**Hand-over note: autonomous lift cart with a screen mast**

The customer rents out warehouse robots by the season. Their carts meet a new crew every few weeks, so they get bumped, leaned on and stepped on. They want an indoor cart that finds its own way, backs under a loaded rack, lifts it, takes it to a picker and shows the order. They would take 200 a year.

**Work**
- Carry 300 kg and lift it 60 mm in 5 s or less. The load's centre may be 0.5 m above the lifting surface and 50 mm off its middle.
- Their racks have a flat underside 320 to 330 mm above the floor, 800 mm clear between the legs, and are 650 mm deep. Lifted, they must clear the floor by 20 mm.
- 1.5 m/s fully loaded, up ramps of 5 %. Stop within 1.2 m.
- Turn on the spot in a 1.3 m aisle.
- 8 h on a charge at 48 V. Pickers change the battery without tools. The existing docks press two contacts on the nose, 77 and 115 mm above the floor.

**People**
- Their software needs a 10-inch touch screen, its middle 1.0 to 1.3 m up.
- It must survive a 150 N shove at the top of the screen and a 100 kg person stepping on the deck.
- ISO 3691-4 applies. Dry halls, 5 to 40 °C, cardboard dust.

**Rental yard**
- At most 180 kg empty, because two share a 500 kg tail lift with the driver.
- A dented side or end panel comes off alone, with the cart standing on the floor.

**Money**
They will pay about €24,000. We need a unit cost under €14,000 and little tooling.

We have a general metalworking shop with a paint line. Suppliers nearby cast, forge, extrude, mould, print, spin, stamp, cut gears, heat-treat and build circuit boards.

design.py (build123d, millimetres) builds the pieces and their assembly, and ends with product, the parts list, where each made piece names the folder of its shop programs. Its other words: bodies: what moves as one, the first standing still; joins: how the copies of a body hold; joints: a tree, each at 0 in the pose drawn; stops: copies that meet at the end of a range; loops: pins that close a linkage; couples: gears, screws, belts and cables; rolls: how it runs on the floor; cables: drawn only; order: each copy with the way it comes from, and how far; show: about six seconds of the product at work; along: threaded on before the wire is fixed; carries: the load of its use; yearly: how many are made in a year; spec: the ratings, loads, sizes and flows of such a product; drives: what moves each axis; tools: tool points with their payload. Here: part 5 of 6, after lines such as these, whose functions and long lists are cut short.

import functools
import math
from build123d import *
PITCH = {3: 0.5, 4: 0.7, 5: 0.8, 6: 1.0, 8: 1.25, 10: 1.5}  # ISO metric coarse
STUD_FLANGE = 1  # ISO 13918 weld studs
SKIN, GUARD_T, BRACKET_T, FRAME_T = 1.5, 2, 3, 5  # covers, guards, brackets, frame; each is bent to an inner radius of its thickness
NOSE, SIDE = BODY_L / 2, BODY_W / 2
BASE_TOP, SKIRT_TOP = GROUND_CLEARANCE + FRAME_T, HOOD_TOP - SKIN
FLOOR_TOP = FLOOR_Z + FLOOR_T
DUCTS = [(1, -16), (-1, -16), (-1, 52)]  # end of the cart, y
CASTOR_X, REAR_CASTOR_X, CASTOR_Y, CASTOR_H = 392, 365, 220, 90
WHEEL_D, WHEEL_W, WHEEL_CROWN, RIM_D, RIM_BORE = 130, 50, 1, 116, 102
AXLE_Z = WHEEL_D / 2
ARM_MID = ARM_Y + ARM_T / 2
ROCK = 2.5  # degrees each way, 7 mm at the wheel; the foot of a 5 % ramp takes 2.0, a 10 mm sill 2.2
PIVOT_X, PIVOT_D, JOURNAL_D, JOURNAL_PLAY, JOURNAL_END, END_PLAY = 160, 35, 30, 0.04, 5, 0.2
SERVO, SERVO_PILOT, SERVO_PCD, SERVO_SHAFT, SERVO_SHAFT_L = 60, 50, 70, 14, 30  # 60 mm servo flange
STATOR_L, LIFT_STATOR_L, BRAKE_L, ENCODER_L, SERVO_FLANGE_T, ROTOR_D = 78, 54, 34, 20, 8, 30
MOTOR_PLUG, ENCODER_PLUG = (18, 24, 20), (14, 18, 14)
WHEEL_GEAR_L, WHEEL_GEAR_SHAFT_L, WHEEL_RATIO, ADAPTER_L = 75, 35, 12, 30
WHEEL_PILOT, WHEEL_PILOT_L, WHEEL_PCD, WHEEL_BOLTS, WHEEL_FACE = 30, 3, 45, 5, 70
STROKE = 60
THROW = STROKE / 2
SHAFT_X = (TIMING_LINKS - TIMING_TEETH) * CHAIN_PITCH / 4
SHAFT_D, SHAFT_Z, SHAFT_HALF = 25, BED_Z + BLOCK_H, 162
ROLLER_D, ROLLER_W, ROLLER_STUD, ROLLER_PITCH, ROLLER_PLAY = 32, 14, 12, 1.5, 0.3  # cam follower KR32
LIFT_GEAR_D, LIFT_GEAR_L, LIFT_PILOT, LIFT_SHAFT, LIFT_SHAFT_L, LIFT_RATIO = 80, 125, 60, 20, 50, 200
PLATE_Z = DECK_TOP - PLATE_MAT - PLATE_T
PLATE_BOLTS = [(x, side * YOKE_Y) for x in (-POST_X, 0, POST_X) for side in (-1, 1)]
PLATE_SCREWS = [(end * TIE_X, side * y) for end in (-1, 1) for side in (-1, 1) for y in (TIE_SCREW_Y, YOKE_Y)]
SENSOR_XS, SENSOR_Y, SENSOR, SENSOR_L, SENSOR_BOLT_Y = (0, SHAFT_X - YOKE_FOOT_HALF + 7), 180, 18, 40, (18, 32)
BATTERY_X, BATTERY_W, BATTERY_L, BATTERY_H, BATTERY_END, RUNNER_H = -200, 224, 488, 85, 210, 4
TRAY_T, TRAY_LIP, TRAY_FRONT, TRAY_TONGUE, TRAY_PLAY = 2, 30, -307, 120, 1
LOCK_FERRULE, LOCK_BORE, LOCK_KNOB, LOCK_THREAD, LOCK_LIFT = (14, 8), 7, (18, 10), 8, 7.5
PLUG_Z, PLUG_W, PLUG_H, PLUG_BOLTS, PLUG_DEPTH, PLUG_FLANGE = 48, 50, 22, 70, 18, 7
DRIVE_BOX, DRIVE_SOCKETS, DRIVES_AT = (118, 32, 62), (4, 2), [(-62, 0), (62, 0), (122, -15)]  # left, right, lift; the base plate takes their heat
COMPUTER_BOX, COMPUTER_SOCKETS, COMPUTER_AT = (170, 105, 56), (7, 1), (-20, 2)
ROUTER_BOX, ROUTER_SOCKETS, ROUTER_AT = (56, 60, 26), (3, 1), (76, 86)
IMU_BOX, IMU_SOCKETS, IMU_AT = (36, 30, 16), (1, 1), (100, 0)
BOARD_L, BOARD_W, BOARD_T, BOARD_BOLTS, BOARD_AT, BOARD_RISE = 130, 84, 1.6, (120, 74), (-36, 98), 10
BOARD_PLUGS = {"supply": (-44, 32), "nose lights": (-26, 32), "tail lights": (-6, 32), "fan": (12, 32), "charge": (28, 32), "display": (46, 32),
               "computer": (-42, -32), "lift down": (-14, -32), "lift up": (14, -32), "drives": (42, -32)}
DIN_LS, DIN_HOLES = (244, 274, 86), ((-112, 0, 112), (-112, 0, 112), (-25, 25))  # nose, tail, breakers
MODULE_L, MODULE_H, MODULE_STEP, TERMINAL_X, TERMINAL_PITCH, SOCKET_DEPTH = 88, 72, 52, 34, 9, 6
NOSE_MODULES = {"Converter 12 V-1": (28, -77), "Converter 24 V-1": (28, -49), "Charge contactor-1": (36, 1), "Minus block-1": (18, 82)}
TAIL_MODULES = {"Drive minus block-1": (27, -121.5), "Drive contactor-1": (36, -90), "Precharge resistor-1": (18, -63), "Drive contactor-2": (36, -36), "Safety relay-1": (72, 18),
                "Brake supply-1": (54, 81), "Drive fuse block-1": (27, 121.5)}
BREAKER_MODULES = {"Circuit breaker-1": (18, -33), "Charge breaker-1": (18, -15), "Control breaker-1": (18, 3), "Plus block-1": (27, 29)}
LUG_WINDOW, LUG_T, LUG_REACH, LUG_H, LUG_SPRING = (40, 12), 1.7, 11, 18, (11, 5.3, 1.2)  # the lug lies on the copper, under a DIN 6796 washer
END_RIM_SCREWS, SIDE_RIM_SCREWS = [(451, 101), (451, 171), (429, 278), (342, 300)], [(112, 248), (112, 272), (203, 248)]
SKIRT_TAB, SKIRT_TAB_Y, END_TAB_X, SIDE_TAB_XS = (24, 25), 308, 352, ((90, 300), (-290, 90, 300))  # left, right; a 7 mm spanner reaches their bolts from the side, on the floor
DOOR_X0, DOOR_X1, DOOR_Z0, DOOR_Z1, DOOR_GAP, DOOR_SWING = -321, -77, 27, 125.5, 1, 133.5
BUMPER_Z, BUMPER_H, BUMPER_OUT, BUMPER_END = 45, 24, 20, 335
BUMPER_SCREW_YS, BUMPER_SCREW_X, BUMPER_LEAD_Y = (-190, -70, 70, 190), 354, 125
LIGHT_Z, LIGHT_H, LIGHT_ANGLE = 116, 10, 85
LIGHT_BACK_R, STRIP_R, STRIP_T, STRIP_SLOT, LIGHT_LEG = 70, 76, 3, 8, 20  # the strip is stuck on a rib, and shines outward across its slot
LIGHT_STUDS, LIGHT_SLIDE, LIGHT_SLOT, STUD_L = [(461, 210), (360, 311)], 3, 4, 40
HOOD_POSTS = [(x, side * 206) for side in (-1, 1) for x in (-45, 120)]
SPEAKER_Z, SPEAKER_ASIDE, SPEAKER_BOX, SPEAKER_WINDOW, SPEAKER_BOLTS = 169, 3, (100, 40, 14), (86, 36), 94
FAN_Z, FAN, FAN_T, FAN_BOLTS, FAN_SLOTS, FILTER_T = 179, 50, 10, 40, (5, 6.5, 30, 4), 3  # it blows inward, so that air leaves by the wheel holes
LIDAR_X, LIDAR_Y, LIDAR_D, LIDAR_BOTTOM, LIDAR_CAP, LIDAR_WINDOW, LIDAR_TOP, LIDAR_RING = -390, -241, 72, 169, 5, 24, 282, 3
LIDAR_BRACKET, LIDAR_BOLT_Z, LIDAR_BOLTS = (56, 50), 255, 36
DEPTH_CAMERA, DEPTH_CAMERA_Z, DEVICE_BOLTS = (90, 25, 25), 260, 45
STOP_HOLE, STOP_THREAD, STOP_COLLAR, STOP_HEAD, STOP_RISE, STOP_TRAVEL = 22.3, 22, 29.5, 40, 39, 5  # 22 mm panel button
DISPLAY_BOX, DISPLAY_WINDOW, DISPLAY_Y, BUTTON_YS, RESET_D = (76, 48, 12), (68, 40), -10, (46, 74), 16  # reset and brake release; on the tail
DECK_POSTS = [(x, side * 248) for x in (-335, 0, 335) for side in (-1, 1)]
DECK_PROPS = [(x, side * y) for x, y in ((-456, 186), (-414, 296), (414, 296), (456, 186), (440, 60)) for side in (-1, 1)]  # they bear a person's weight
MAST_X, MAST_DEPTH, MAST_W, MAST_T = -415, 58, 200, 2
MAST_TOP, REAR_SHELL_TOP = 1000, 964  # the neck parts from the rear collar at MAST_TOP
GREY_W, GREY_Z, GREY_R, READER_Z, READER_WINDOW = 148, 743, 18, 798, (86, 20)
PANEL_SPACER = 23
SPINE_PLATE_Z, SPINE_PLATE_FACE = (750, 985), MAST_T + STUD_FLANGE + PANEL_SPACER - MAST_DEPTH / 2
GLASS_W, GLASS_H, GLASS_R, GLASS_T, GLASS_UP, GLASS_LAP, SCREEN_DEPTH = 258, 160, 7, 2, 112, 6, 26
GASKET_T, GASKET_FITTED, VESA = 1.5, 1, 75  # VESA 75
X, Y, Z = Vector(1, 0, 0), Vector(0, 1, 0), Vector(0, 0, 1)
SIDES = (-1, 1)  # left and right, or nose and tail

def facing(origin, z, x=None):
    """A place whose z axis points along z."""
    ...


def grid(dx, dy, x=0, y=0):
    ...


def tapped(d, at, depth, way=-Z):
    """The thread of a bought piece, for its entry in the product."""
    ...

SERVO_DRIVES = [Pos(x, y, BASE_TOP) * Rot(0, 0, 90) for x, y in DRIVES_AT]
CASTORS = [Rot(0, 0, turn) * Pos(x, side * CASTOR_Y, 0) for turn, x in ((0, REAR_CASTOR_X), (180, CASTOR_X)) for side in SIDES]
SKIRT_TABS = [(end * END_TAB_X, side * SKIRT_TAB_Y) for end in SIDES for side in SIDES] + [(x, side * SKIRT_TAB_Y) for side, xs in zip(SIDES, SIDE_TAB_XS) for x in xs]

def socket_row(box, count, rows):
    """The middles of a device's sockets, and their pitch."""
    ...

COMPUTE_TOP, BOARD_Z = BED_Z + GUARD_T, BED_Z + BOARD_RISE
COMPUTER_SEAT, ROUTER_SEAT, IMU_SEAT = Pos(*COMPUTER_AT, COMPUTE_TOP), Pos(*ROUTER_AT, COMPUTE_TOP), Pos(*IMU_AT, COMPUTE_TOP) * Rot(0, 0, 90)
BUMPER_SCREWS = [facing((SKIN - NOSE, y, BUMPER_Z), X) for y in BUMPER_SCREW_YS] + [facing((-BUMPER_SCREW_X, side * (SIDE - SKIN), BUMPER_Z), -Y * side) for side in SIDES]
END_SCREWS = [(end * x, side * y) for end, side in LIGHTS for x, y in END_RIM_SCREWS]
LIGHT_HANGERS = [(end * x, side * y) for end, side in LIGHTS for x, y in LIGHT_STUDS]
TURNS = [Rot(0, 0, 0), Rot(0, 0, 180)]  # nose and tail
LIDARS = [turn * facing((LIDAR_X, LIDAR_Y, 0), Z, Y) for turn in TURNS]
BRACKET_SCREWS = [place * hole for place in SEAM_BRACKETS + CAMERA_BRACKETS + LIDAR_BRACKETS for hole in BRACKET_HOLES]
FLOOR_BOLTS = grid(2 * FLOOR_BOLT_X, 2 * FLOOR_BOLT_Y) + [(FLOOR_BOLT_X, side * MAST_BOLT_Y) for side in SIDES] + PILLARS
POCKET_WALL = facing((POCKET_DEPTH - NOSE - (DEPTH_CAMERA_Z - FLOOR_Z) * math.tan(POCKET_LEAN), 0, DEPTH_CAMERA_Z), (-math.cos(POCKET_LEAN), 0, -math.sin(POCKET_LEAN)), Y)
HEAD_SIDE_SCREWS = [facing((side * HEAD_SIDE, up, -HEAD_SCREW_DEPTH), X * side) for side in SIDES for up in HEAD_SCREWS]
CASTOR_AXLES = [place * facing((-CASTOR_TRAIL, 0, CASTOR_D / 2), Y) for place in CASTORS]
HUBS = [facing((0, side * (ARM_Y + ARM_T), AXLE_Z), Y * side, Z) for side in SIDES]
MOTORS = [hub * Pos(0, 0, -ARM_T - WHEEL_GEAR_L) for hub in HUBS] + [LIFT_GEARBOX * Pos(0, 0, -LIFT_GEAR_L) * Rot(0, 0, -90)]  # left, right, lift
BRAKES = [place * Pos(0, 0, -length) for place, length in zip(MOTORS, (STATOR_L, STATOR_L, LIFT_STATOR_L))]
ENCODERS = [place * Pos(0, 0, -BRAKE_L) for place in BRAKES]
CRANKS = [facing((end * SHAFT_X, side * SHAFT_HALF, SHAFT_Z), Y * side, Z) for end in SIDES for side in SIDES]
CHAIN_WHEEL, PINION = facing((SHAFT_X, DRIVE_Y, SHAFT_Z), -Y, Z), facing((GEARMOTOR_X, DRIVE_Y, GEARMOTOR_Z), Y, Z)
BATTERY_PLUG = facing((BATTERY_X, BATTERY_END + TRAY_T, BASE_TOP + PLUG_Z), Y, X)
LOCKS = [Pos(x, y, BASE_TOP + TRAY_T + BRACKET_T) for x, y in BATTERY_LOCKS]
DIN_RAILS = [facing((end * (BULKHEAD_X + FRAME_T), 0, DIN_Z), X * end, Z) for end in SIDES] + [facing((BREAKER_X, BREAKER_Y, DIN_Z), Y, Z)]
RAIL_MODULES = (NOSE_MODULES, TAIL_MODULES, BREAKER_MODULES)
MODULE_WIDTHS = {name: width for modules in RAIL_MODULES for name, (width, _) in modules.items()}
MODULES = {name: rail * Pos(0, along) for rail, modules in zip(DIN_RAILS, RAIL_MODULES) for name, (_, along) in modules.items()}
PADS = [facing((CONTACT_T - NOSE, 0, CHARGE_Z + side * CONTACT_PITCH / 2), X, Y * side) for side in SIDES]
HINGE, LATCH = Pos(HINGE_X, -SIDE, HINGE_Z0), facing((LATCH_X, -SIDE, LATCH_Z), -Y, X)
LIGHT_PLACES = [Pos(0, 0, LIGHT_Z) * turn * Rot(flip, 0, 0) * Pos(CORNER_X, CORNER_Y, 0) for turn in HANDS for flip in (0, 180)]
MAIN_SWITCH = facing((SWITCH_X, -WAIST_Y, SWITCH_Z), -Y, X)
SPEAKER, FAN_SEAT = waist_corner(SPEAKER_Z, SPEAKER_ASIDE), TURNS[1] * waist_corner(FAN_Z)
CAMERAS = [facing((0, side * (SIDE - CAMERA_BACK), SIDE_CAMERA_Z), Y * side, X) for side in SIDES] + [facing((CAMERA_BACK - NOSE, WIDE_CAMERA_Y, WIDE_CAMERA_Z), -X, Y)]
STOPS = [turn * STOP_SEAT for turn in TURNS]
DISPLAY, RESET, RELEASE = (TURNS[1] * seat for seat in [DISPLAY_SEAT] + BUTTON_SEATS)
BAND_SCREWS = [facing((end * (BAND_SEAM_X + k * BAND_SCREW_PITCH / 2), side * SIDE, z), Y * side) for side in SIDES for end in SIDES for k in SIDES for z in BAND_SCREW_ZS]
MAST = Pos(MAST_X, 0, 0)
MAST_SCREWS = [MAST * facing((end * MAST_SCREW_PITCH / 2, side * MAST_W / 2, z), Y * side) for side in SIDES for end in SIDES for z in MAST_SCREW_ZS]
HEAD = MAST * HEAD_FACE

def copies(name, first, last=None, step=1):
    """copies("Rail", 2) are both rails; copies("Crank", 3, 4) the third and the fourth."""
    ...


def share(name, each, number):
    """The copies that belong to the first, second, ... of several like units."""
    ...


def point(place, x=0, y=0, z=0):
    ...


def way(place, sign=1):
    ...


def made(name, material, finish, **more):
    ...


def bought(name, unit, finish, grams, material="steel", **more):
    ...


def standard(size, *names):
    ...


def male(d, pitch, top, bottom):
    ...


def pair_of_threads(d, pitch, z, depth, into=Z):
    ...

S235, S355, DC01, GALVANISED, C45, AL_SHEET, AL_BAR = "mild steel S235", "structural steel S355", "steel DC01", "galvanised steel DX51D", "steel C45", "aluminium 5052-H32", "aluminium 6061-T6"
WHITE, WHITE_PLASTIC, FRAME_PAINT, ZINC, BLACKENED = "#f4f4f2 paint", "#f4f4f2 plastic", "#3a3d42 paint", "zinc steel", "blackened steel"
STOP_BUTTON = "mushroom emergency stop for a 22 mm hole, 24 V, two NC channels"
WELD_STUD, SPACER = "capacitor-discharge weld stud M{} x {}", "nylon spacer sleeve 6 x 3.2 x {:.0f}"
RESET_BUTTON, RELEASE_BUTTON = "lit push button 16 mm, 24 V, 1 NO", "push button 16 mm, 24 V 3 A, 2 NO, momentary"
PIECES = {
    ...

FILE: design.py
    **bought("Reset button nut", RESET_BUTTON, "nickel", 3, threads=[{**male(RESET_D, 1, 3, 0), "male": False}]),
    **bought("Release button", RELEASE_BUTTON, "stainless steel", 14, threads=[male(RESET_D, 1, 0, -14)]),
    **bought("Release button nut", RELEASE_BUTTON, "nickel", 3, threads=[{**male(RESET_D, 1, 3, 0), "male": False}]),
    **bought("Stop button body", STOP_BUTTON, "black plastic", 14, "PA6", threads=[male(STOP_THREAD, 1.5, -0.5, -13)]),
    **bought("Stop button head", STOP_BUTTON, "#c8202a plastic", 14, "PA6"), **bought("Stop button contacts", STOP_BUTTON, "grey plastic", 28, "PA6"),
    **bought("Stop button nut", STOP_BUTTON, "grey plastic", 4, "PA6", threads=[{**male(STOP_THREAD, 1.5, 6, 0), "male": False}]),
    # mast and head
    **made("Mast foot", S355, FRAME_PAINT), **made("Upright", S235, FRAME_PAINT), **made("Spine plate", S235, FRAME_PAINT), **made("Spine cap", S235, FRAME_PAINT),
    **made("Mast front shell", AL_SHEET, WHITE), **made("Mast rear shell", AL_SHEET, WHITE), **made("Mast collar", AL_SHEET, WHITE), **made("Grey panel", DC01, "#6f7276 paint"),
    **made("Neck", "ABS", WHITE_PLASTIC), **made("Head shell", "ABS", WHITE_PLASTIC), **made("Head bracket", S235, ZINC), **made("Bezel", AL_SHEET, WHITE),
    **made("Screen gasket", "foam", "black rubber"), **made("Screen cradle", GALVANISED, ZINC),
    **bought("Panel stud", WELD_STUD.format(3, STUD_L), "copper", 2, threads=[male(3, PITCH[3], -STUD_FLANGE, -STUD_L)]),
    **bought("Panel spacer", SPACER.format(PANEL_SPACER), "white plastic", 0.5, "PA6"),
    **bought("Head thumb screw", "knurled thumb screw M3 x 8, head 8 x 7", ZINC, 3, threads=[male(3, PITCH[3], 0, -8)]),
    **bought("Code reader", "fixed barcode reader, USB 5 V 2 W", "#141516 plastic", 90, "ABS", threads=pair_of_threads(3, DEVICE_BOLTS, 0, 7)),
    **bought("Antenna", "self-adhesive WLAN antenna 2.4 and 5 GHz", "black plastic", 4, "FR4"),
    **bought("Touch screen", "open-frame touch screen 10.1 inch, 12 V 10 W, VESA 75", "#1c1d1f plastic", 850, "aluminium and glass",
             threads=[tapped(4, (x, y, -SCREEN_DEPTH), 8, Z) for x, y in grid(VESA, VESA, 0, GLASS_UP)]),
    # standard parts; those in wheels, drives, lift and mast are set with medium thread locker, which is not listed as a join
    **standard("BEARING 6005", "Hub bearing outer ring", "Hub bearing inner ring"),
    **standard("ISO4762 M3x8", "Board screw", "Camera screw", "Depth camera screw", "Display screw", "Reader screw"), **standard("ISO4762 M3x20", "Lift switch screw"),
    **standard("ISO4762 M4x6", "Servo drive screw", "Device screw"),
    **standard("ISO4762 M4x8", "Screen screw", "Computer tray screw", "Chain guard screw", "Door post screw"),
    **standard("ISO4762 M4x10", "Bracket screw", "Lidar screw", "Stop bracket screw"), **standard("ISO4762 M4x12", "Pad screw", "Insert screw"),
    **standard("ISO4762 M5x10", "Guide screw", "Lug screw", "Battery foot screw"), **standard("ISO4762 M5x14", "Head bolt"),
    **standard("ISO4762 M5x16", "Motor screw"), **standard("ISO4762 M5x25", "Hub screw"),
    **standard("ISO7089 M4", "Charging block washer"), **standard("ISO7089 M6", "Gearbox bracket washer"), **standard("ISO4762 M6x14", "Wheel screw", "Gearbox bracket screw"),
    **standard("ISO4762 M6x16", "Lift gearbox screw", "Mast foot screw"), **standard("ISO4762 M6x25", "Tie screw"),
    **standard("ISO4762 M8x20", "Castor screw", "Floor bolt"), **standard("ISO4762 M8x30", "Mast foot bolt"), **standard("ISO4035 M12x1.5", "Cam follower nut"),
    **standard("ISO4762 M10x30", "Pillow block screw"), **standard("ISO7089 M10", "Pillow block washer"),
    **standard("ISO7380 M3x8", "Loudspeaker screw"), **standard("ISO7380 M3x12", "Fan screw"),

    "Band screw": {"bought": "ISO7380 M3x6", "finish": ZINC}, "Head side screw": {"bought": "ISO7380 M3x8", "finish": ZINC}, "Mast screw": {"bought": "ISO7380 M3x6", "finish": ZINC},
    "Hinge screw": {"bought": "ISO7380 M3x8", "finish": ZINC},
    "Skirt screw": {"bought": "ISO7380 M3x6", "finish": ZINC}, "Hatch screw": {"bought": "ISO7380 M4x6", "finish": ZINC}, **standard("ISO4017 M4x8", "Skirt tab screw"),
    **standard("ISO7380 M4x6", "Battery tray screw"),
    **standard("ISO7380 M4x8", "Battery plug screw", "Hood screw", "Contact edge screw"), **standard("ISO7380 M4x20", "Head shell screw"), **standard("ISO7380 M5x6", "Mounting rail screw"),
    "Deck screw": {"bought": "ISO7380 M4x8", "finish": BLACKENED}, "Plate screw": {"bought": "ISO7380 M4x12", "finish": BLACKENED},
    "Plate bolt": {"bought": "ISO7380 M6x16", "finish": BLACKENED}, "Plate plug": {"bought": "ISO7380 M6x8", "finish": BLACKENED},
    **standard("ISO4026 M6x8", "Set screw"), **standard("ISO10511 M4", "Charging block nut"), **standard("ISO10511 M3", "Light nut", "Panel nut", "Hinge nut"), **standard("STANDOFF M3x10", "Board standoff"),
}

HANDED = {1: "left", 2: "right"}
CORNERS = {1: "front left", 2: "front right", 3: "rear left", 4: "rear right"}
CASTOR_NAMES = {1: "rear left", 2: "rear right", 3: "front right", 4: "front left"}


def motor_case(n):
    return [f"Motor {part}-{n}" for part in ("stator", "brake", "encoder")] + share("Motor screw", 4, n)


def crank_shaft(n):
    return ([f"Crank shaft-{n}", f"Timing sprocket-{n}", f"Sprocket key-{n}", f"Set screw-{4 + n}"]
            + [copy for name in ("Crank", "Crank key", "Set screw", "Cam follower stud", "Cam follower nut", "Pillow block inner ring", "Pillow block grub screw") for copy in share(name, 2, n)])


BODIES = {
    "frame": ["Base plate-1"],
    "lift table": (copies("Yoke", 2) + copies("Tie", 2) + copies("Tie screw", 8) + copies("Guide post", 4) + copies("Lift apron", 2)
                   + ["Lift plate-1", "Lift plate mat-1", "Plate plug-1"] + copies("Plate bolt", len(PLATE_BOLTS)) + copies("Plate screw", len(PLATE_SCREWS))),
    "front crank": crank_shaft(1),
    "rear crank": crank_shaft(2) + ["Chain wheel-1", "Sprocket key-3", "Set screw-7"],
    "pinion": ["Pinion-1", "Lift gearbox output-1", "Set screw-8"],
    "lift rotor": ["Lift motor rotor-1", "Lift gearbox input-1"],
    "door": ["Door-1", "Hinge door leaf-1", "Latch housing-1", "Door buffer-1"] + copies("Hinge screw", 2) + copies("Hinge nut", 2),
    "latch": ["Latch handle-1", "Latch cam-1"],
    "battery": ["Battery-1", "Battery foot-1"] + copies("Battery foot screw", 2) + copies("Battery lock ferrule", 2),
    "front lock": ["Battery lock screw-1"],
    "rear lock": ["Battery lock screw-2"],
    "fan": ["Fan rotor-1"],
    "nose stop": ["Stop button head-1"],
    "tail stop": ["Stop button head-2"],
}
JOINTS, STOPS_AT, COUPLES, DRIVES = [], [], [], []


def joint(name, kind, on, at, axis, moves=None, **more):
    JOINTS.append({"name": name, "type": kind, "on": on, "moves": moves or name, "at": list(at), "axis": list(axis), **more})


for n, side in zip(HANDED, SIDES):
    arm, wheel, rotor_name = (f"{HANDED[n]} {part}" for part in ("arm", "wheel", "rotor"))
    BODIES[arm] = ([f"{name}-{n}" for name in ("Swing arm", "Pivot boss", "Castor seat", "Castor plate", "Hub housing", "Bearing spacer", "Hub circlip", "Wheel gearbox case")]
                   + share("Castor screw", 4, n) + share("Pivot bush", 2, n) + share("Hub bearing outer ring", 2, n) + share("Hub screw", 4, n) + motor_case(n))
    BODIES[wheel] = [f"{name}-{n}" for name in ("Axle", "Axle circlip", "Bearing sleeve", "Rim", "Tread", "Wheel gearbox output")] + share("Hub bearing inner ring", 2, n) + share("Wheel screw", WHEEL_BOLTS, n)
    BODIES[rotor_name] = [f"Motor rotor-{n}", f"Wheel gearbox input-{n}"]
    joint(arm, "hinge", "frame", (PIVOT_X, side * ARM_MID, AXLE_Z), Y, range=[-ROCK, ROCK])
    joint(wheel, "hinge", arm, point(HUBS[n - 1], z=WHEEL_FACE - WHEEL_W / 2), Y)
    joint(rotor_name, "hinge", arm, point(MOTORS[n - 1]), Y)
    STOPS_AT += [{"joint": arm, "at": end * ROCK, "between": [f"Swing arm-{n}", pad]} for end, pad in zip(SIDES, share("Stop pad", 2, n))]
    COUPLES.append({"follows": rotor_name, "drive": wheel, "ratio": WHEEL_RATIO, "between": [f"Wheel gearbox input-{n}", f"Wheel gearbox output-{n}"], "unit": True})
    DRIVES.append({"joint": wheel, "by": [f"Motor stator-{n}", f"Motor rotor-{n}"], "rated": 14, "peak": 43, "speed": 1800, "brake": True})

for n, corner in CASTOR_NAMES.items():
    BODIES[f"{corner} swivel"], BODIES[f"{corner} castor"] = [f"Castor fork-{n}"], [f"Castor wheel-{n}"]
    joint(f"{corner} swivel", "hinge", f"{HANDED[n]} arm" if n in HANDED else "frame", point(CASTORS[n - 1], z=CASTOR_H - 12), Z)
    joint(f"{corner} castor", "hinge", f"{corner} swivel", point(CASTOR_AXLES[n - 1]), Y)

joint("rear crank", "hinge", "frame", (SHAFT_X, 0, SHAFT_Z), Y, range=[0, 180])
joint("front crank", "hinge", "frame", (-SHAFT_X, 0, SHAFT_Z), Y)
joint("pinion", "hinge", "frame", point(PINION), Y)
joint("lift rotor", "hinge", "frame", point(MOTORS[2]), Y)
joint("lift", "slide", "frame", (0, 0, PLATE_Z), Z, "lift table", range=[0, STROKE])
for n, corner in CORNERS.items():
    BODIES[f"{corner} roller"] = [f"Cam follower roller-{n}"]
    joint(f"{corner} roller", "hinge", "front crank" if n < 3 else "rear crank", point(CRANKS[n - 1], -THROW, 0, 1 + ROLLER_W / 2), Y)
joint("latch", "hinge", "door", point(LATCH), -Y, range=[0, 90], holds_by=["Latch handle-1", "Latch housing-1"])
joint("door", "hinge", "frame", point(HINGE), -Z, range=[0, DOOR_SWING], after={"latch": 90})
DOOR_OPEN, UNLOCKED = {"latch": 90, "door": DOOR_SWING}, 360 * LOCK_LIFT / PITCH[6]
joint("battery", "slide", "frame", (BATTERY_X, 0, BASE_TOP + TRAY_T), -Y, range=[0, BATTERY_L + 50], comes_out=True, holds_by=["Battery foot-1", "Battery tray-1"],
      after={**DOOR_OPEN, "front lock": UNLOCKED, "rear lock": UNLOCKED})
for name, place in zip(("front lock", "rear lock"), LOCKS):
    joint(name, "screw", "battery", point(place), Z, pitch=PITCH[6], range=[0, UNLOCKED], after=DOOR_OPEN)
joint("fan", "hinge", "frame", point(FAN_SEAT), way(FAN_SEAT))
for n, name in ((1, "nose stop"), (2, "tail stop")):
    joint(name, "slide", "frame", point(STOPS[n - 1], z=STOP_RISE), way(STOPS[n - 1], -1), range=[0, STOP_TRAVEL])
STOPS_AT += [{"joint": "lift", "at": 0, "between": ["Lift plate-1", "Down stop-1"]},
             {"joint": "lift", "at": STROKE, "between": ["Yoke-2", "Cam follower roller-4"]},  # at top dead centre the rollers, captive in their slots, end the stroke
             {"joint": "door", "at": DOOR_SWING, "between": ["Door-1", "Contact edge-1"]}, {"joint": "battery", "at": 0, "between": ["Battery-1", "Battery tray-1"]}]
COUPLES += [{"follows": "front crank", "drive": "rear crank", "between": ["Timing sprocket-1", "Timing sprocket-2"], "belt": "Timing chain-1"},
            {"follows": "pinion", "drive": "rear crank", "between": ["Pinion-1", "Chain wheel-1"], "belt": "Drive chain-1"},
            {"follows": "lift rotor", "drive": "pinion", "ratio": LIFT_RATIO, "between": ["Lift gearbox input-1", "Lift gearbox output-1"], "unit": True}]
# The lift drive gives 9 A at most: 0.96 N m x 200 x 0.88 is 169 N m at the gearbox, 330 at the cranks and 5430 N in the chain. 300 kg need 96 N m.
DRIVES.append({"joint": "rear crank", "by": ["Lift motor stator-1", "Lift motor rotor-1"], "rated": 200, "peak": 330, "speed": 45, "brake": True})


def each(kind, firsts, seconds):
    """Like joins, copy by copy; one second copy serves all the first."""
    seconds = [seconds] * len(firsts) if isinstance(seconds, str) else seconds
    return [[first, second, kind] for first, second in zip(firsts, seconds)]


def twice(names):
    return [name for name in names for _ in SIDES]


BULKHEADS, END_SKIRTS, SIDE_SKIRTS = ["Bulkhead-1", "Tail bulkhead-1"], ["Skirt nose-1", "Skirt tail-1"], ["Skirt left-1", "Skirt right-1"]
TAB_SKIRTS = twice(END_SKIRTS) + [skirt for skirt, xs in zip(SIDE_SKIRTS, SIDE_TAB_XS) for _ in xs]
JOINS = (
    each("weld", copies("Rail", 2) + BULKHEADS + copies("Castor bridge", 2) + copies("Gusset", 2) + copies("Splash plate", 2) + ["Breaker plate-1"], "Base plate-1")
    + each("weld", copies("Gusset", 2) + copies("Castor bridge", 2), "Bulkhead-1") + each("weld", copies("Flange nut", 8), twice(BULKHEADS) * 2)
    + each("weld", copies("Castor nut", 8), twice(twice(copies("Castor bridge", 2))))
    + each("weld", copies("Cable duct", len(DUCTS)), [BULKHEADS[end > 0] for end, _ in DUCTS]) + each("weld", copies("Rail", 2), "Pivot axle-1")
    + each("weld", copies("Lift apron", 2), "Lift plate-1") + each("weld", copies("Deck coaming", 2), "Deck-1")
    + each("snap", copies("Grommet", 2), "Upper floor-1")
    + each("weld", copies("Rail cap", 2), copies("Rail", 2))
    + each("weld", twice(copies("Rail", 2) + copies("Rail cap", 2)), BULKHEADS * 4)
    + each("weld", copies("Pivot boss", 2) + copies("Castor seat", 2), copies("Swing arm", 2) * 2)
    + each("press", copies("Pivot bush", 4), twice(copies("Pivot boss", 2)))  # wrapped bushes come oversize, and are drawn at the bore's size
    + each("press", copies("Hub bearing inner ring", 4), twice(copies("Axle", 2)))
    + each("press", copies("Hub bearing outer ring", 4), twice(copies("Hub housing", 2)))  # a push fit in H7, held by shoulder and circlip
    + each("overmould", copies("Tread", 2), copies("Rim", 2))
    + each("glue", copies("Stop pad", 4), "Base plate-1")
    + each("glue", copies("Down stop", 4), copies("Guide bush", 4))
    + each("glue", ["Lift plate mat-1", "Deck mat-1", "Door buffer-1", "Screen gasket-1"], ["Lift plate-1", "Deck-1", "Door-1", "Bezel-1"])
    + each("press", copies("Board standoff", 4), "Computer tray-1") + each("press", copies("Battery lock ferrule", 2), "Battery foot-1")  # self-clinching; the knurl is not drawn
    + each("snap", list(NOSE_MODULES), "Mounting rail-1") + each("snap", list(TAIL_MODULES), "Tail mounting rail-1") + each("snap", list(BREAKER_MODULES), "Breaker mounting rail-1")
    + each("weld", ["Waist front-1", "Waist rear-1"], "Hood top-1") + each("weld", copies("Skirt tab", len(SKIRT_TABS)), TAB_SKIRTS)
    + each("weld", copies("End rim", 2) + copies("Side rim", 2) + copies("Wheel arch", 2), END_SKIRTS + SIDE_SKIRTS * 2)
    + each("weld", copies("Light stud", len(LIGHT_HANGERS)), twice(twice(copies("End rim", 2)))) + each("weld", copies("Charging block stud", 4), "Skirt nose-1")
    + each("weld", ["Waist front-1", "Hinge fixed leaf-1", "Hatch frame-1"], ["Waist rear-1", "Door post-1", "Skirt right-1"])
    + each("snap", ["Latch housing-1", "Main switch-1"], ["Door-1", "Waist front-1"])
    + each("glue", copies("LED strip", 4), copies("Light guide", 4))
    + each("weld", copies("Upright", 2) * 3, twice(["Mast foot-1", "Spine plate-1", "Spine cap-1"]))
    + each("weld", copies("Panel stud", 4), "Grey panel-1") + each("glue", copies("Antenna", 2), "Head shell-1")
)


def put(what, source=None, travel=30, **more):
    step = {"put": [what] if isinstance(what, str) else what, **more}
    return step if source is None else {**step, "from": [round(v, 4) for v in source], "travel": travel}


def put_by(what, *moves):
    return put(what, path=[list(move) for move in moves])


def group(name, *steps):
    return {"group": name, "steps": list(steps)}


def screws(name, places, first=1):
    """Screws go in along their own axes, all of one direction in one step."""
    steps = {}
    for n, place in enumerate(places, first):
        steps.setdefault(tuple(way(place)), []).append(f"{name}-{n}")
    return [put(names, source, 14) for source, names in steps.items()]


def motor_steps(name, copy, n, back):
    return [put([f"{name} {part}-{copy}" for part in ("stator", "rotor", "brake", "encoder")], back, 60), put(share("Motor screw", 4, n), back, 130)]


def drive_steps(n, out):
    """One wheel drive, built on the bench and slid on the pivot axle from the side."""
    rings = [[f"Hub bearing outer ring-{k}", f"Hub bearing inner ring-{k}"] for k in (2 * n - 1, 2 * n)]
    return [
        group(f"hub {n}", put(f"Hub housing-{n}"), put(rings[0], out, 60), put(f"Bearing spacer-{n}", out, 50), put(f"Bearing sleeve-{n}", out, 50), put(rings[1], out, 30),
              put(f"Hub circlip-{n}", out, 15), put(f"Axle-{n}", out, 70),  # pressed against a tube that reaches the first inner ring through the housing's throat
              put(f"Axle circlip-{n}", -out, 30)),
        group(f"wheel {n}", put(f"Rim-{n}"), put(f"Tread-{n}", out, 60)),  # the tread is moulded on the primed rim, not slid on
        group(f"drive {n}", put(f"Swing arm-{n}"), put(f"Pivot boss-{n}", out, 50), put(f"Castor seat-{n}", -Z),
              put(f"Pivot bush-{2 * n - 1}", -Y), put(f"Pivot bush-{2 * n}", Y),
              put([f"Wheel gearbox {part}-{n}" for part in ("case", "output", "input")], -out, 45), put(f"@hub {n}", out, 45), put(share("Hub screw", 4, n), out, 80),
              *motor_steps("Motor", n, n, -out), put(f"@wheel {n}", out, 50), put(share("Wheel screw", WHEEL_BOLTS, n), out)),
        put(share("Stop pad", 2, n), Z), put(f"@drive {n}", out, 330), put(f"Pivot shim-{n}", out), put(f"Pivot circlip-{n}", out),
    ]


def shaft_steps(n):
    """One crank shaft with its sprockets, bearings and cranks."""
    wheel = [put("Sprocket key-3", Z), put("Chain wheel-1", Y, 150), put("Set screw-7", Z)] if n == 2 else []
    ends = [step for k, out in ((2 * n - 1, -Y), (2 * n, Y)) for step in (
        put([f"Pillow block {part}-{k}" for part in ("housing", "outer ring", "inner ring", "grub screw")], out, 80), put(f"Crank key-{k}", Z), put(f"Crank-{k}", out), put(f"Set screw-{k}", Z),
        put_by(f"Cam follower nut-{k}", -out, -Z * 40), put([f"Cam follower stud-{k}", f"Cam follower roller-{k}"], out))]
    return [group(f"shaft {n}", put(f"Crank shaft-{n}"), put(f"Sprocket key-{n}", Z), put(f"Timing sprocket-{n}", -Y, 130), put(f"Set screw-{4 + n}", Z), *wheel, *ends),
            put(f"@shaft {n}", Z, 150), put(share("Pillow block washer", 4, n), Z, 70), put(share("Pillow block screw", 4, n), Z, 90)]


def rail_steps(k, rail):
    """A mounting rail, and the switchgear that clips on it."""
    out, first = way(DIN_RAILS[k]), sum(len(holes) for holes in DIN_HOLES[:k])
    return [put(rail, out), put(copies("Mounting rail screw", first + 1, first + len(DIN_HOLES[k])), out), *[put(module, out, 100) for module in RAIL_MODULES[k]]]


def light_steps(n, back):
    inward = -(LIGHT_PLACES[n - 1] * facing((0, 0, 0), (1, 1, 0))).z_axis.direction
    return [group(f"light {n}", put(f"Light guide-{n}"), put(f"LED strip-{n}", Z, 15)), put_by(f"@light {n}", inward * LIGHT_SLIDE, -Z * 20, back * 160)]


def tabs_of(skirt, name="Skirt tab"):
    return [f"{name}-{n}" for n, owner in enumerate(TAB_SKIRTS, 1) if owner == skirt]


def end_skirt_steps(n, out, *more):
    """The nose or the tail skirt comes off as one with its contact edge and its lights."""
    skirt, edge_screws = END_SKIRTS[n - 1], [TURNS[n - 1] * place for place in BUMPER_SCREWS]
    return [group(f"end skirt {n}", put(skirt), put(f"End rim-{n}", Z), put(tabs_of(skirt), -Z), put(share("Light stud", 4, n), -Z), *more,
                  put(f"Contact edge-{n}", out, 170), *screws("Contact edge screw", edge_screws, (n - 1) * len(edge_screws) + 1),
                  put(share("Light spacer", 4, n), -Z, 40), *light_steps(2 * n - 1, -out), *light_steps(2 * n, -out), put(share("Light nut", 4, n), -Z, 20)),
            put(f"@end skirt {n}", out, 180), put(tabs_of(skirt, "Skirt tab screw"), -Z, 9), put(share("Skirt screw", len(END_SCREWS) // 2, n), Z, 14)]


def side_skirt_steps(n, out, *more):
    skirt, first = SIDE_SKIRTS[n - 1], len(END_SCREWS) + (n - 1) * len(SIDE_RIM_SCREWS)
    return [group(f"side skirt {n}", put(skirt), put([f"Side rim-{n}", f"Wheel arch-{n}"] + tabs_of(skirt), -out), *more),
            put(f"@side skirt {n}", out, 120), put(tabs_of(skirt, "Skirt tab screw"), -Z, 9), put(copies("Skirt screw", first + 1, first + len(SIDE_RIM_SCREWS)), Z, 14)]


def stop_steps(n):
    """The button's nut clamps the insert's cup to the steel bracket."""
    out = STOPS[n - 1].z_axis.direction
    return [put(f"Stop bracket-{n}", -out), put([f"Stop button body-{n}", f"Stop button head-{n}"], out, 50), put(f"Stop button nut-{n}", -out, 15)]


def insert_steps(n, name):
    return [put(name, Z, 130), put(share("Insert screw", 2, n) + share("Stop bracket screw", 2, n), Z, 14), put(f"Stop button contacts-{n}", way(STOPS[n - 1], -1), 15)]


ORDER = [
    # the frame; its nuts are projection-welded to the loose pieces first
    *[group(f"bulkhead {n}", put(name), put(share("Flange nut", 2, n) + share("Flange nut", 2, n + 2), -Z)) for n, name in enumerate(BULKHEADS, 1)],
    *[group(f"bridge {n}", put(f"Castor bridge-{n}"), put(share("Castor nut", 4, n), Z)) for n in (1, 2)],
    put("Base plate-1"), put(copies("Rail", 2), Z, 130), put("Pivot axle-1", Y, 560), put(copies("Rail cap", 2), Z), put("@bulkhead 1", -X), put("@bulkhead 2", X),
    put("Cable duct-1", X, 230), put(copies("Cable duct", 2, 3), -X, 230), put(copies("Gusset", 2), -X, 50),
    put(copies("Splash plate", 2) + ["Breaker plate-1"], Z, 130), put("@bridge 1", Z, 130), put("@bridge 2", Z, 130),
    # the drives
    put("Gearbox bracket-1", Z, 200), put(copies("Gearbox bracket washer", 1, 4, 3), Z, 130), put(copies("Gearbox bracket screw", 1, 4, 3), Z, 130),
    group("lift gearmotor", put([f"Lift gearbox {part}-1" for part in ("case", "output", "input")]), *motor_steps("Lift motor", 1, 3, -Y)),
    put("@lift gearmotor", -Y, 400), put(copies("Lift gearbox screw", 4), Y, 20), put_by("Pinion-1", Y * 33, Z * 33 - X * 34, -Y * 12, Z * 200), put("Set screw-8", Z, 90),
    *drive_steps(1, -Y), *drive_steps(2, Y),
    *[put([f"Castor {part}-{n}" for part in ("plate", "fork", "wheel")], -Z, 100) for n in CASTOR_NAMES], put(copies("Castor screw", 16), -Z, 90),
    # the lower electrics
    group("battery tray", put("Battery tray-1"), put("Battery plug-1", Y), put(copies("Battery plug screw", 2), -Y)),
    put("@battery tray", -Y, 580), put(copies("Battery tray screw", 4), Z),
    put(copies("Servo drive", 2) + ["Lift drive-1"], Z, 150), put(copies("Servo drive screw", 6), Z, 150),
    *rail_steps(0, "Mounting rail-1"), *rail_steps(1, "Tail mounting rail-1"), *rail_steps(2, "Breaker mounting rail-1"),
    put("Chain guard-1", Z, 60), put(copies("Chain guard screw", 2), Z),
    group("computer tray", put("Computer tray-1"), put(copies("Board standoff", 4), -Z, 15), put(["Computer-1", "Wireless router-1", "Inertial unit-1"], Z),
          put(copies("Device screw", 6), Z, 70), put("Interface board-1", Z, 70), put(copies("Board screw", 4), Z, 70)),
    # the lift
    *shaft_steps(1), *shaft_steps(2), put("Drive chain-1", in_place="threaded"), put("Timing chain-1", in_place="threaded"),  # each is closed by a connecting link
    put(copies("Gearbox bracket washer", 2, 3), Z, 130), put(copies("Gearbox bracket screw", 2, 3), Z, 130),  # the chain is drawn taut, and all four are tightened
    put("@computer tray", Z, 120), put(copies("Computer tray screw", 4), Z, 70),
    put_by("Yoke-1", -Y * 20, Z * 170), put_by("Yoke-2", Y * 20, Z * 170), put(copies("Tie", 2), Z, 60), put(copies("Tie screw", 4), -Y), put(copies("Tie screw", 5, 8), Y),
    put(copies("Floor pillar", 2), Z, 90), put(copies("Pillar shim", 2), Z),
    # the hood
    put(copies("Hood post", len(HOOD_POSTS)) + ["Short hood post-1"], Z, 140),
    group("hood", put("Hood top-1"), put("Waist front-1", Z), put("Waist rear-1", Z), put(["Main switch-1", "Main switch rocker-1"], -Y),
          put("Loudspeaker-1", way(SPEAKER, -1)), put(copies("Loudspeaker screw", 2), way(SPEAKER)),
          put("Fan filter-1", way(FAN_SEAT, -1)), put(["Fan frame-1", "Fan rotor-1"], way(FAN_SEAT, -1)), put(copies("Fan screw", 4), way(FAN_SEAT))),
    put("@hood", Z, 200), put(copies("Hood screw", len(HOOD_POSTS) + 1), Z, 80),
    group("battery", put("Battery foot-1"), put(copies("Battery lock ferrule", 2), Z), put("Battery-1", Y), put(copies("Battery foot screw", 2), -Y)),
    put("@battery", -Y, BATTERY_L + 60), put(copies("Battery lock screw", 2), Z, 20),  # it is changed later through the door; the screws come captive in their ferrules
    group("hinge", put(["Hinge fixed leaf-1", "Hinge door leaf-1"]), put("Door post-1", Y)),
    group("door", put("Door-1"), put("@hinge", -X + Y, 12), put(copies("Hinge screw", 2), -Y, 14), put(copies("Hinge nut", 2), Y, 14),
          put(["Latch housing-1", "Latch handle-1"], -Y), put("Latch cam-1", Y), put("Door buffer-1", Y)),
    put("@door", -Y, 60), put(copies("Door post screw", 2), -X, 14), *side_skirt_steps(1, -Y), *side_skirt_steps(2, Y, put("Hatch frame-1", -Y)),
    put("Breaker hatch-1", Y), put(copies("Hatch screw", 2), Y, 14),
    group("charging contacts", put("Charging block-1"), put(copies("Charging pad", 2), -X), put(copies("Pad screw", 4), X),
          put(copies("Ring terminal", 2), X), put(copies("Lug washer", 2), X), put(copies("Lug screw", 2), X)),
    *end_skirt_steps(1, -X, put(copies("Charging block stud", 4), X), put("@charging contacts", X, 50), put(copies("Charging block washer", 4), X), put(copies("Charging block nut", 4), X)),
    # the upper floor
    group("nose insert", put("Nose insert-1"), put("Depth camera-1", way(POCKET_WALL), 50), put(copies("Depth camera screw", 2), way(POCKET_WALL, -1), 14), *stop_steps(1)),
    group("tail insert", put("Tail insert-1"), put("Display-1", X), put(copies("Display screw", 2), -X),
          put(["Reset button-1", "Release button-1"], X), put(["Reset button nut-1", "Release button nut-1"], -X), *stop_steps(2)),
    *[group(f"camera {n}", put(f"Camera bracket-{n}"), put(name, way(CAMERAS[n - 1])), put(share("Camera screw", 2, n), way(CAMERAS[n - 1], -1)))
      for n, name in enumerate(copies("Side camera", 2) + ["Wide camera-1"], 1)],
    *[group(f"lidar {n}", put([f"Lidar {part}-{n}" for part in ("housing", "window", "cap")]), put(f"Lidar bracket-{n}", out), put(share("Lidar screw", 2, n), out)) for n, out in ((1, Y), (2, -Y))],
    group("upper floor", put("Upper floor-1"), put(copies("Guide bush", 4), Z, 50), put(copies("Guide screw", 16), Z), put(copies("Down stop", 4), Z),
          put(copies("Grommet", 2), Z), put(copies("Lift switch", 2), Z), put(copies("Lift switch screw", 4), Z),
          put(copies("Seam bracket", 4), Z), *[put(f"@{name}", Z, 130) for name in ("camera 1", "camera 2", "camera 3", "lidar 1", "lidar 2")], *insert_steps(1, "@nose insert"),
          put(copies("Bracket screw", len(BRACKET_SCREWS)), Z, 14), put(copies("Deck post", len(DECK_POSTS)), Z)),
    put("@upper floor", Z, 180), put(copies("Floor bolt", len(FLOOR_BOLTS)), Z, 80),
    # the tail is shut only now, when the upper floor's leads are on the safety relay
    *end_skirt_steps(2, X), *insert_steps(2, "@tail insert"), put(copies("Deck pillar", len(DECK_PROPS)), Z),
    # mast spine, band, deck and lift plate
    group("spine", put("Mast foot-1"), put(copies("Upright", 2), Z), put("Spine plate-1", X), put("Spine cap-1", Z)),
    put("@spine", Z, 100), put_by(copies("Mast foot screw", 2) + copies("Mast foot bolt", 2), Z * 90, X * 60),
    put("Band nose-1", -X, 220), put("Band tail-1", X, 220), put("Band side-1", -Y), put("Band side-2", Y), *screws("Band screw", BAND_SCREWS),
    group("deck", put("Deck-1"), put("Deck coaming-1", -Z), put("Deck coaming-2", -Z), put("Deck mat-1", Z)), put("@deck", Z, 800), put(copies("Deck screw", len(DECK_POSTS)), Z),
    group("lift plate", put("Lift plate-1"), put("Lift apron-1", -Z), put("Lift apron-2", -Z), put("Lift plate mat-1", Z), put(copies("Guide post", 4), -Z), put(copies("Plate bolt", 2) + copies("Plate bolt", 5, 6), Z)),
    put("@lift plate", Z, 180),  # the posts' bolts are left loose until all four posts stand in their bushes
    put(copies("Plate bolt", 3, 4) + copies("Plate screw", len(PLATE_SCREWS)) + ["Plate plug-1"], Z),
    # mast and head
    put("Code reader-1", -X), put(copies("Reader screw", 2), X),
    group("grey panel", put("Grey panel-1"), put(copies("Panel stud", 4), X), put(copies("Panel spacer", 4), X, 50)), put("@grey panel", -X, 50), put(copies("Panel nut", 4), X),
    put("Mast front shell-1", -X, 40), put("Mast rear shell-1", X, 40), put("Mast collar-1", X, 40), *screws("Mast screw", MAST_SCREWS),
    put("Neck-1", Z), put(copies("Head bracket", 2), Z, 110), put(copies("Head bolt", 4), Z, 110),
    group("head shell", put("Head shell-1"), put(copies("Antenna", 2), way(HEAD), 80)), put("@head shell", way(HEAD), 100), put(copies("Head shell screw", 4), way(HEAD), 80),
    group("screen", put("Bezel-1"), put("Screen gasket-1", way(HEAD)), put("Touch screen-1", way(HEAD), 40), put("Screen cradle-1", way(HEAD, -1)), put(copies("Screen screw", 4), way(HEAD, -1))),
    put("@screen", way(HEAD), 50), *screws("Head side screw", [HEAD * place for place in HEAD_SIDE_SCREWS[::2]]),
    *screws("Head thumb screw", [HEAD * place for place in HEAD_SIDE_SCREWS[1::2]]),
]


# ================================================================ cables; each end is a place whose z axis points out of its socket
def cable(d, finish, start, end, *corners, body="frame"):
    """A cable along straight runs, bent to 3.3 diameters at each corner; body carries its far end."""
    run = [start.position, *(Vector(corner) for corner in corners), end.position]
    ways = [(b - a).normalized() for a, b in zip(run, run[1:])]
    points = [(run[0], ways[0])]
    for corner, before, after in zip(run[1:], ways, ways[1:]):
        reach = 3.3 * d * math.tan(math.radians(before.get_angle(after)) / 2)
        points += [(corner - before * reach, before), (corner + after * reach, after)]
    points.append((run[-1], ways[-1]))
    return {"d": d, "finish": finish, "through": [[body if k >= len(points) - 2 else "frame", [round(v, 2) for v in p], [round(v, 4) for v in w]] for k, (p, w) in enumerate(points)]}


def terminals(name):
    """The lower and the upper row of terminals of a module on a rail."""
    count = MODULE_WIDTHS[name] // TERMINAL_PITCH
    return [[MODULES[name] * Pos(end * TERMINAL_X, (k - (count - 1) / 2) * TERMINAL_PITCH, MODULE_STEP - SOCKET_DEPTH) for k in range(count)] for end in SIDES]


def sockets(seat, box, rows):
    """Two plugs in each socket of a device."""
    middles, pitch = socket_row(box, *rows)
    return [seat * Pos(x + side * pitch / 5, y, box[2] - SOCKET_DEPTH) for x, y in middles for side in SIDES]


def behind(place, depth, x=0, y=0):
    return place * facing((x, y, -depth), -Z)


def up_the_mast(y):
    """Behind the spine plate, and through the neck into the head."""
    return [(MAST_X + 4, y, SPINE_PLATE_Z[1] + 3), (MAST_X - 5, y, MAST_TOP + 22), (MAST_X - 5, y, MAST_TOP + 60)]


SUPPLY_12, SUPPLY_24, CHARGER, MINUS_BLOCK = (terminals(name) for name in NOSE_MODULES)
DRIVE_MINUS, FIRST_CONTACTOR, RESISTOR, SECOND_CONTACTOR, RELAY, BRAKE_SUPPLY, DRIVE_FUSES = (terminals(name) for name in TAIL_MODULES)
BREAKER, CHARGE_BREAKER, CONTROL_BREAKER, PLUS_BLOCK = (terminals(name) for name in BREAKER_MODULES)
LEFT_DRIVE, RIGHT_DRIVE, LIFT_DRIVE = (sockets(seat, DRIVE_BOX, DRIVE_SOCKETS) for seat in SERVO_DRIVES)
COMPUTER, ROUTER, IMU = sockets(COMPUTER_SEAT, COMPUTER_BOX, COMPUTER_SOCKETS), sockets(ROUTER_SEAT, ROUTER_BOX, ROUTER_SOCKETS), sockets(IMU_SEAT, IMU_BOX, IMU_SOCKETS)
ROUTER_AERIALS = [ROUTER_SEAT * Pos(side * 14, -16, ROUTER_BOX[2]) for side in SIDES]
BOARD = {name: Pos(BOARD_AT[0] + x, BOARD_AT[1] + y, BOARD_Z + BOARD_T) for name, (x, y) in BOARD_PLUGS.items()}
MOTOR_PLUGS = [place * facing(((SERVO + MOTOR_PLUG[0]) / 2, 0, MOTOR_PLUG[2] / 2 - BRAKE_L), X) for place in BRAKES]
ENCODER_PLUGS = [place * facing(((SERVO + ENCODER_PLUG[0]) / 2, 0, -ENCODER_L / 2), X) for place in ENCODERS]
BATTERY_LEADS = [BATTERY_PLUG * Pos(k * PLUG_W / 3, 0, 22) for k in (-1, 0, 1)]
PAD_LEADS = [place * Pos(LUG_REACH, 0, LUG_H) for place in PADS]
SWITCH_LEADS = [behind(MAIN_SWITCH, 22, side * 7) for side in SIDES]
LIDAR_LEADS = [[place * facing((6, -LIDAR_D / 2 + 0.5, LIDAR_BOLT_Z + rise), -Y) for rise in (10, 0)] for place in LIDARS]
EDGE_LEADS = [turn * facing((-NOSE, BUMPER_LEAD_Y, BUMPER_Z), X) for turn in TURNS]
STRIP_LEADS = [[facing(Z * LIGHT_H / 2 + (place * Rot(0, 0, angle) * Pos(STRIP_R + STRIP_T / 2, 0)).position, Z) for angle in (6, 84)] for place in LIGHT_PLACES]
LIFT_SWITCH_LEADS = [facing((x, SENSOR_Y + SENSOR_L, FLOOR_TOP + SENSOR / 2), Y) for x in SENSOR_XS]
SPEAKER_LEAD, FAN_LEAD = SPEAKER * facing((21, -SPEAKER_BOX[1] / 2, -SKIN - 9), -Y), FAN_SEAT * facing((0, -FAN / 2, -SKIN - FILTER_T - 7), -Y)
READER_LEAD = MAST * facing((-15, 30, READER_Z - READER_WINDOW[1] / 2 - 6), -Z)
PLUS, MINUS, POWER, SAFETY, SIGNAL, DATA = "red rubber", "blue rubber", "orange rubber", "yellow rubber", "grey rubber", "black rubber"

CABLES = [
    cable(6, PLUS, BATTERY_LEADS[2], BREAKER[1][0], (-183.3, 304, 73), (-158.5, 306, 110)),  # battery to breaker
    cable(6, MINUS, BATTERY_LEADS[0], MINUS_BLOCK[1][1],  # battery to minus block
          (-216.7, 261, 73), (-217, 261, 126), (-328, 261, 126), (-347, 261, 138), (-378, 261, 138), (-378, 90, 138), (-405, 90, 138), (-417, 86, 138), (-444, 86, 138),
          (-444, 86, 96), (-412, 86, 96), (-391, 86.5, 110)),
    cable(6, PLUS, BREAKER[0][0], PLUS_BLOCK[0][2], (-158.5, 304, 42), (-83, 304, 42)),  # breaker to plus block
    cable(5, PLUS, PLUS_BLOCK[1][0], FIRST_CONTACTOR[1][0],  # plus block to first contactor
          (-101, 292, 110), (-78, 292, 135), (-78, 194, 135), (300, 194, 124), (418, 194, 124), (418, 130, 124), (418, 103.5, 110)),

    cable(5, MINUS, MINUS_BLOCK[1][0], DRIVE_MINUS[0][0],  # minus block to drive minus block, beside the plus lead
          (-398, 77.5, 110), (-398, 110, 124), (-398, 186, 122), (-78, 186, 122), (300, 186, 124), (408, 186, 122), (408, 130, 118), (408, 130.5, 42)),
    cable(5, PLUS, FIRST_CONTACTOR[0][0], SECOND_CONTACTOR[0][1], (405, 104, 42), (409, 40, 42)),  # first to second contactor
    cable(4, PLUS, SECOND_CONTACTOR[0][0], RESISTOR[1][0], (403, 50, 42), (403, 68, 110)),  # precharge resistor, in
    cable(4, PLUS, RESISTOR[0][1], SECOND_CONTACTOR[1][0], (409, 58, 42), (405, 50, 110)),  # precharge resistor, out
    cable(5, PLUS, SECOND_CONTACTOR[1][1], DRIVE_FUSES[0][1],  # second contactor to drive fuse block
          (422, 40.5, 110), (422, 40, 60), (422, -90, 60), (422, -121.5, 42)),
    cable(4, PLUS, DRIVE_FUSES[1][0], LEFT_DRIVE[4],  # left drive, plus
          (388, -112.5, 110), (387, -112, 137), (350, -112, 153), (350, -37, 155), (166, -33, 156), (141, -17, 122), (-54, -4, 132), (-54, 8.1, 110)),
    cable(4, MINUS, DRIVE_MINUS[1][0], LEFT_DRIVE[5],  # left drive, minus
          (388, 130.5, 110), (388, 130, 133), (346, 118, 162), (346, 5, 163), (163, 3, 165), (139, 8, 140), (-54, 16, 134), (-54, 18.9, 110)),
    cable(4, PLUS, DRIVE_FUSES[1][1], RIGHT_DRIVE[4],  # right drive, plus
          (387, -121.5, 110), (388, -121, 135), (344, -118, 160), (343, -29, 164), (155, -30, 158), (135, -9, 126), (70, 0, 124), (70, 8.1, 100)),
    cable(4, MINUS, DRIVE_MINUS[1][1], RIGHT_DRIVE[5],  # right drive, minus
          (388, 121.5, 110), (388, 121, 138), (359, 107, 144), (364, -6, 146), (165, -11, 152), (133, 8, 126), (70, 18.9, 126)),
    cable(3, PLUS, DRIVE_FUSES[1][2], LIFT_DRIVE[4],  # lift drive, plus
          (385, -130.5, 110), (385, -130, 134), (346, -118, 145), (344, -19, 144), (146, -17, 138), (146, -6.9, 110), (130, -6.9, 100)),
    cable(3, MINUS, DRIVE_MINUS[1][2], LIFT_DRIVE[5],  # lift drive, minus
          (385, 112.5, 110), (385, 112, 134), (346, 100, 140), (346, 5, 140), (146, 3.9, 140), (146, 3.9, 110), (130, 3.9, 100)),
    cable(9, POWER, LEFT_DRIVE[8], MOTOR_PLUGS[0], (-70, -46, 141), (0, -46, 141), body="left arm"),  # left motor and brake
    cable(9, POWER, RIGHT_DRIVE[7], MOTOR_PLUGS[1], (70, 46, 141), (0, 46, 141), body="right arm"),  # right motor and brake
    cable(7, POWER, LIFT_DRIVE[0], MOTOR_PLUGS[2],  # lift motor and brake
          (130, -60.9, 110), (130, -183, 110), (185, -183, 110), (209, -183, 82)),
    cable(4, DATA, LEFT_DRIVE[2], ENCODER_PLUGS[0], (-54, -19, 126), (0, -26, 126), body="left arm"),  # left encoder
    cable(4, DATA, RIGHT_DRIVE[13], ENCODER_PLUGS[1], (54, 19, 126), (0, 26, 126), body="right arm"),  # right encoder
    cable(4, DATA, LIFT_DRIVE[8], ENCODER_PLUGS[2],  # lift encoder
          (114, -60.9, 101), (114, -190, 101), (195, -203, 101), (214, -203, 82)),
    cable(5, POWER, PAD_LEADS[1], CHARGER[0][3],  # plus pad to charge contactor, in a loop that lets the skirt come off
          (-424, 11, 115), (-424, 135, 115), (-424, 135, 42), (-424, 14, 42)),
    cable(5, POWER, PAD_LEADS[0], CHARGER[0][2], (-424, -11, 77), (-424, -135, 77), (-424, -135, 42), (-424, 6, 42)),  # minus pad to charge contactor, likewise
    cable(5, PLUS, CHARGER[1][3], CHARGE_BREAKER[1][0],  # charge contactor to charge breaker
          (-392, 14.5, 110), (-392, 38, 131), (-392, 178, 131), (-301, 180, 126), (-290, 292, 139), (-165, 292, 135), (-140.5, 292, 110)),
    cable(5, PLUS, CHARGE_BREAKER[0][0], PLUS_BLOCK[0][1], (-140.5, 295, 42), (-92, 295, 42)),  # charge breaker to plus block
    cable(5, MINUS, CHARGER[1][2], MINUS_BLOCK[0][0], (-407, 6, 110), (-413, 78, 42)),  # charge contactor to minus block
    cable(3, SIGNAL, BOARD["charge"], CHARGER[1][0],  # coil and mirror contact of the charge contactor
          (-8, 130, 213), (-8, -36, 213), (-150, -36, 213), (-150, -12, 213), (-150, -12, 141), (-414, -12, 141), (-414, -12, 114), (-397, -12, 114), (-386, -12, 110)),
    cable(3, PLUS, PLUS_BLOCK[0][0], CONTROL_BREAKER[0][0], (-101, 286, 42), (-122.5, 286, 42)),  # plus block to control breaker
    cable(3, PLUS, CONTROL_BREAKER[1][0], SWITCH_LEADS[1],  # control breaker to main switch
          (-122.5, 286, 110), (-122, 286, 133), (-122, 170, 133), (-66, 170, 131), (-41, 150, 108), (-41, -141, 108), (-42, -141, 170), (-65, -141, 170)),
    cable(3, PLUS, SWITCH_LEADS[0], SUPPLY_12[0][0],  # main switch to the 12 V converter
          (-79, -183, 170), (-79, -183, 147), (-79, -216, 147), (-294, -216, 147), (-312, -216, 129), (-338, -216, 129), (-352, -216, 141), (-402, -216, 141),
          (-402, -90, 141), (-402, -90, 118), (-402, -86, 107), (-402, -86, 42)),
    cable(3, MINUS, MINUS_BLOCK[0][1], SUPPLY_12[0][1],  # minus block to the 12 V converter
          (-388, 86, 42), (-404, 86, 30), (-423, 86, 30), (-423, -77, 30), (-404, -77, 30), (-388, -77, 42)),
    cable(4, POWER, SUPPLY_12[0][2], SUPPLY_24[0][2], (-387, -68, 42), (-387, -40, 42)),  # on to the 24 V converter
    cable(4, SIGNAL, SUPPLY_24[1][0], RELAY[0][5],  # 24 V to the safety relay
          (-396, -58, 110), (-396, -58, 141), (-396, -18, 141), (-143, -18, 141), (-130, -18, 147), (347, -18, 147), (370, -18, 123), (402, -18, 123), (402, -48, 123),
          (402, -48, 98), (402, -32, 79), (402, -32, 42)),
    cable(4, SIGNAL, RELAY[0][7], BRAKE_SUPPLY[0][3], (387, -50, 42), (387, -86, 42)),  # 24 V on to the brake supply
    cable(4, SIGNAL, SUPPLY_24[1][2], BOARD["supply"],  # 24 V to the board
          (-396, -40, 110), (-396, -40, 141), (-368, -40, 141), (-349, -24, 141), (-150, -24, 141), (-150, -24, 213), (-105, -24, 213), (-105, 65, 213), (-80, 88, 213),
          (-80, 126, 213), (-80, 126, 192), (-80, 130, 181)),
    cable(5, SIGNAL, SUPPLY_12[1][2], COMPUTER[0],  # 12 V to the computer
          (-411, -68, 110), (-411, 10, 110), (-411, 23, 105), (-411, 48, 105), (-411, 48, 141), (-150, 48, 141), (-150, 48, 172), (-150, 44, 185), (-150, 44, 228),
          (-93, 44, 228)),
    cable(3, SIGNAL, SUPPLY_12[1][0], ROUTER[0],  # 12 V to the router
          (-396, -86, 110), (-396, -86, 141), (-372, -86, 141), (-372, -67, 141), (-372, -50, 156), (-372, 66, 156), (42, 66, 156), (42, 66, 225), (42, 105, 225),
          (42, 105, 205), (58, 105, 188)),
    cable(5, SAFETY, RELAY[1][3], LEFT_DRIVE[14],  # left drive: quick stop, safe torque off, brake supply and wheel speed
          (394, -14, 110), (407, -9, 110), (422, -9, 110), (436, -9, 102), (462, -9, 102), (462, -9, 138), (370, -9, 138), (350, -9, 156), (182, -9, 156), (160, 9, 156),
          (141, 9, 156), (123, 9, 144), (-1, 9, 144), (-26, 35, 144), (-57, 35, 144), (-57, 35, 117), (-70, 35, 98)),
    cable(5, SAFETY, RELAY[1][2], RIGHT_DRIVE[1],  # right drive, likewise
          (411, -4, 110), (411, -4, 72), (411, -48, 72), (411, -48, 141), (368, -48, 141), (349, -35, 141), (81, -35, 141), (81, -35, 114), (70, -35, 98)),
    cable(4, SAFETY, RELAY[1][4], LIFT_DRIVE[2],  # lift drive: quick stop, safe torque off and brake supply
          (393, -22, 110), (405, -27, 110), (426, -27, 110), (426, -27, 141), (364, -27, 141), (347, -27, 153), (150, -27, 153), (150, -27, 131), (150, -34, 118),
          (150, -34, 106), (130, -34, 96)),
    cable(4, SAFETY, RELAY[0][2], FIRST_CONTACTOR[1][3], (411, -4, 42), (411, 76, 110)),  # first contactor's coil and mirror contact
    cable(4, SAFETY, RELAY[0][1], SECOND_CONTACTOR[0][2], (387, 4, 42), (387, 32, 42)),  # second contactor's coil and mirror contact
    cable(4, DATA, RELAY[0][6], ROUTER[5],  # safety relay to router: state, and the request for the docking field
          (402, -40, 42), (402, -40, 75), (402, -54, 93), (402, -54, 126), (339, -54, 126), (339, -54, 159), (339, -18, 159), (117, -18, 159), (117, -18, 195), (117, 16, 195),
          (94, 38, 195), (94, 105, 195)),
    cable(4, SAFETY, behind(RELEASE, 22), BRAKE_SUPPLY[1][1],  # brake release button
          (360, -74, 255), (360, 9, 255), (360, 9, 129), (420, 9, 129), (420, -28, 129), (420, -47, 110), (420, -72, 110), (399, -72, 110), (387, -68, 110)),
    cable(3, SAFETY, BRAKE_SUPPLY[1][4], RIGHT_DRIVE[0],  # brake release, to the right drive
          (393, -94, 110), (393, -94, 135), (360, -94, 135), (360, -21, 135), (344, -21, 135), (334, -21, 138), (143, -21, 138), (130, -30, 138), (70, -30, 138),
          (70, -30, 115), (70, -46, 98)),
    cable(3, SAFETY, RIGHT_DRIVE[9], LEFT_DRIVE[1], (54, -35, 117), (-54, -35, 119)),  # brake release, on to the left drive
    cable(4, SIGNAL, BOARD["drives"], LIFT_DRIVE[11],  # CAN and 24 V, board to the lift's drive
          (6, 66, 213), (6, -23, 213), (102, -23, 213), (102, -23, 186), (130, -23, 162), (130, -23, 110), (114, -23, 98)),
    cable(4, SIGNAL, LIFT_DRIVE[15], RIGHT_DRIVE[6], (114, 31, 95), (70, 35, 95)),  # CAN and 24 V, on to the right drive
    cable(4, SIGNAL, RIGHT_DRIVE[14], LEFT_DRIVE[6], (54, 35, 119), (-54, 35, 119)),  # CAN and 24 V, on to the left drive
    cable(3, SIGNAL, LEFT_DRIVE[15], BATTERY_LEADS[1],  # CAN, on to the battery
          (-70, 45.9, 114), (-37, 46, 114), (-37, 138, 114), (-75, 138, 114), (-75, 219, 114), (-200, 219, 114), (-200, 249, 114), (-200, 249, 73)),
    cable(7, DATA, COMPUTER[1], behind(HEAD, SCREEN_DEPTH, 0, GLASS_UP - 12),  # screen: video, touch and 12 V
          (-84, 44, 234), (-84, -6, 234), (-132, -6, 234), (-132, -6, 156), (-363, -6, 156), (-363, -6, 188), (-363, 0, 205), (-363, 0, 238), (-411, 0, 275), *up_the_mast(0),
          point(HEAD, 0, GLASS_UP - 12, -53)),
    cable(4, DATA, COMPUTER[2], READER_LEAD,  # code reader
          (-70, 44, 234), (-156, 44, 234), (-156, 44, 159), (-312, 44, 159), (-330, 30, 159), (-357, 30, 159), (-357, 30, 231), (-411, 30, 231), (-411, 30, 700),
          (-430, 30, 740)),
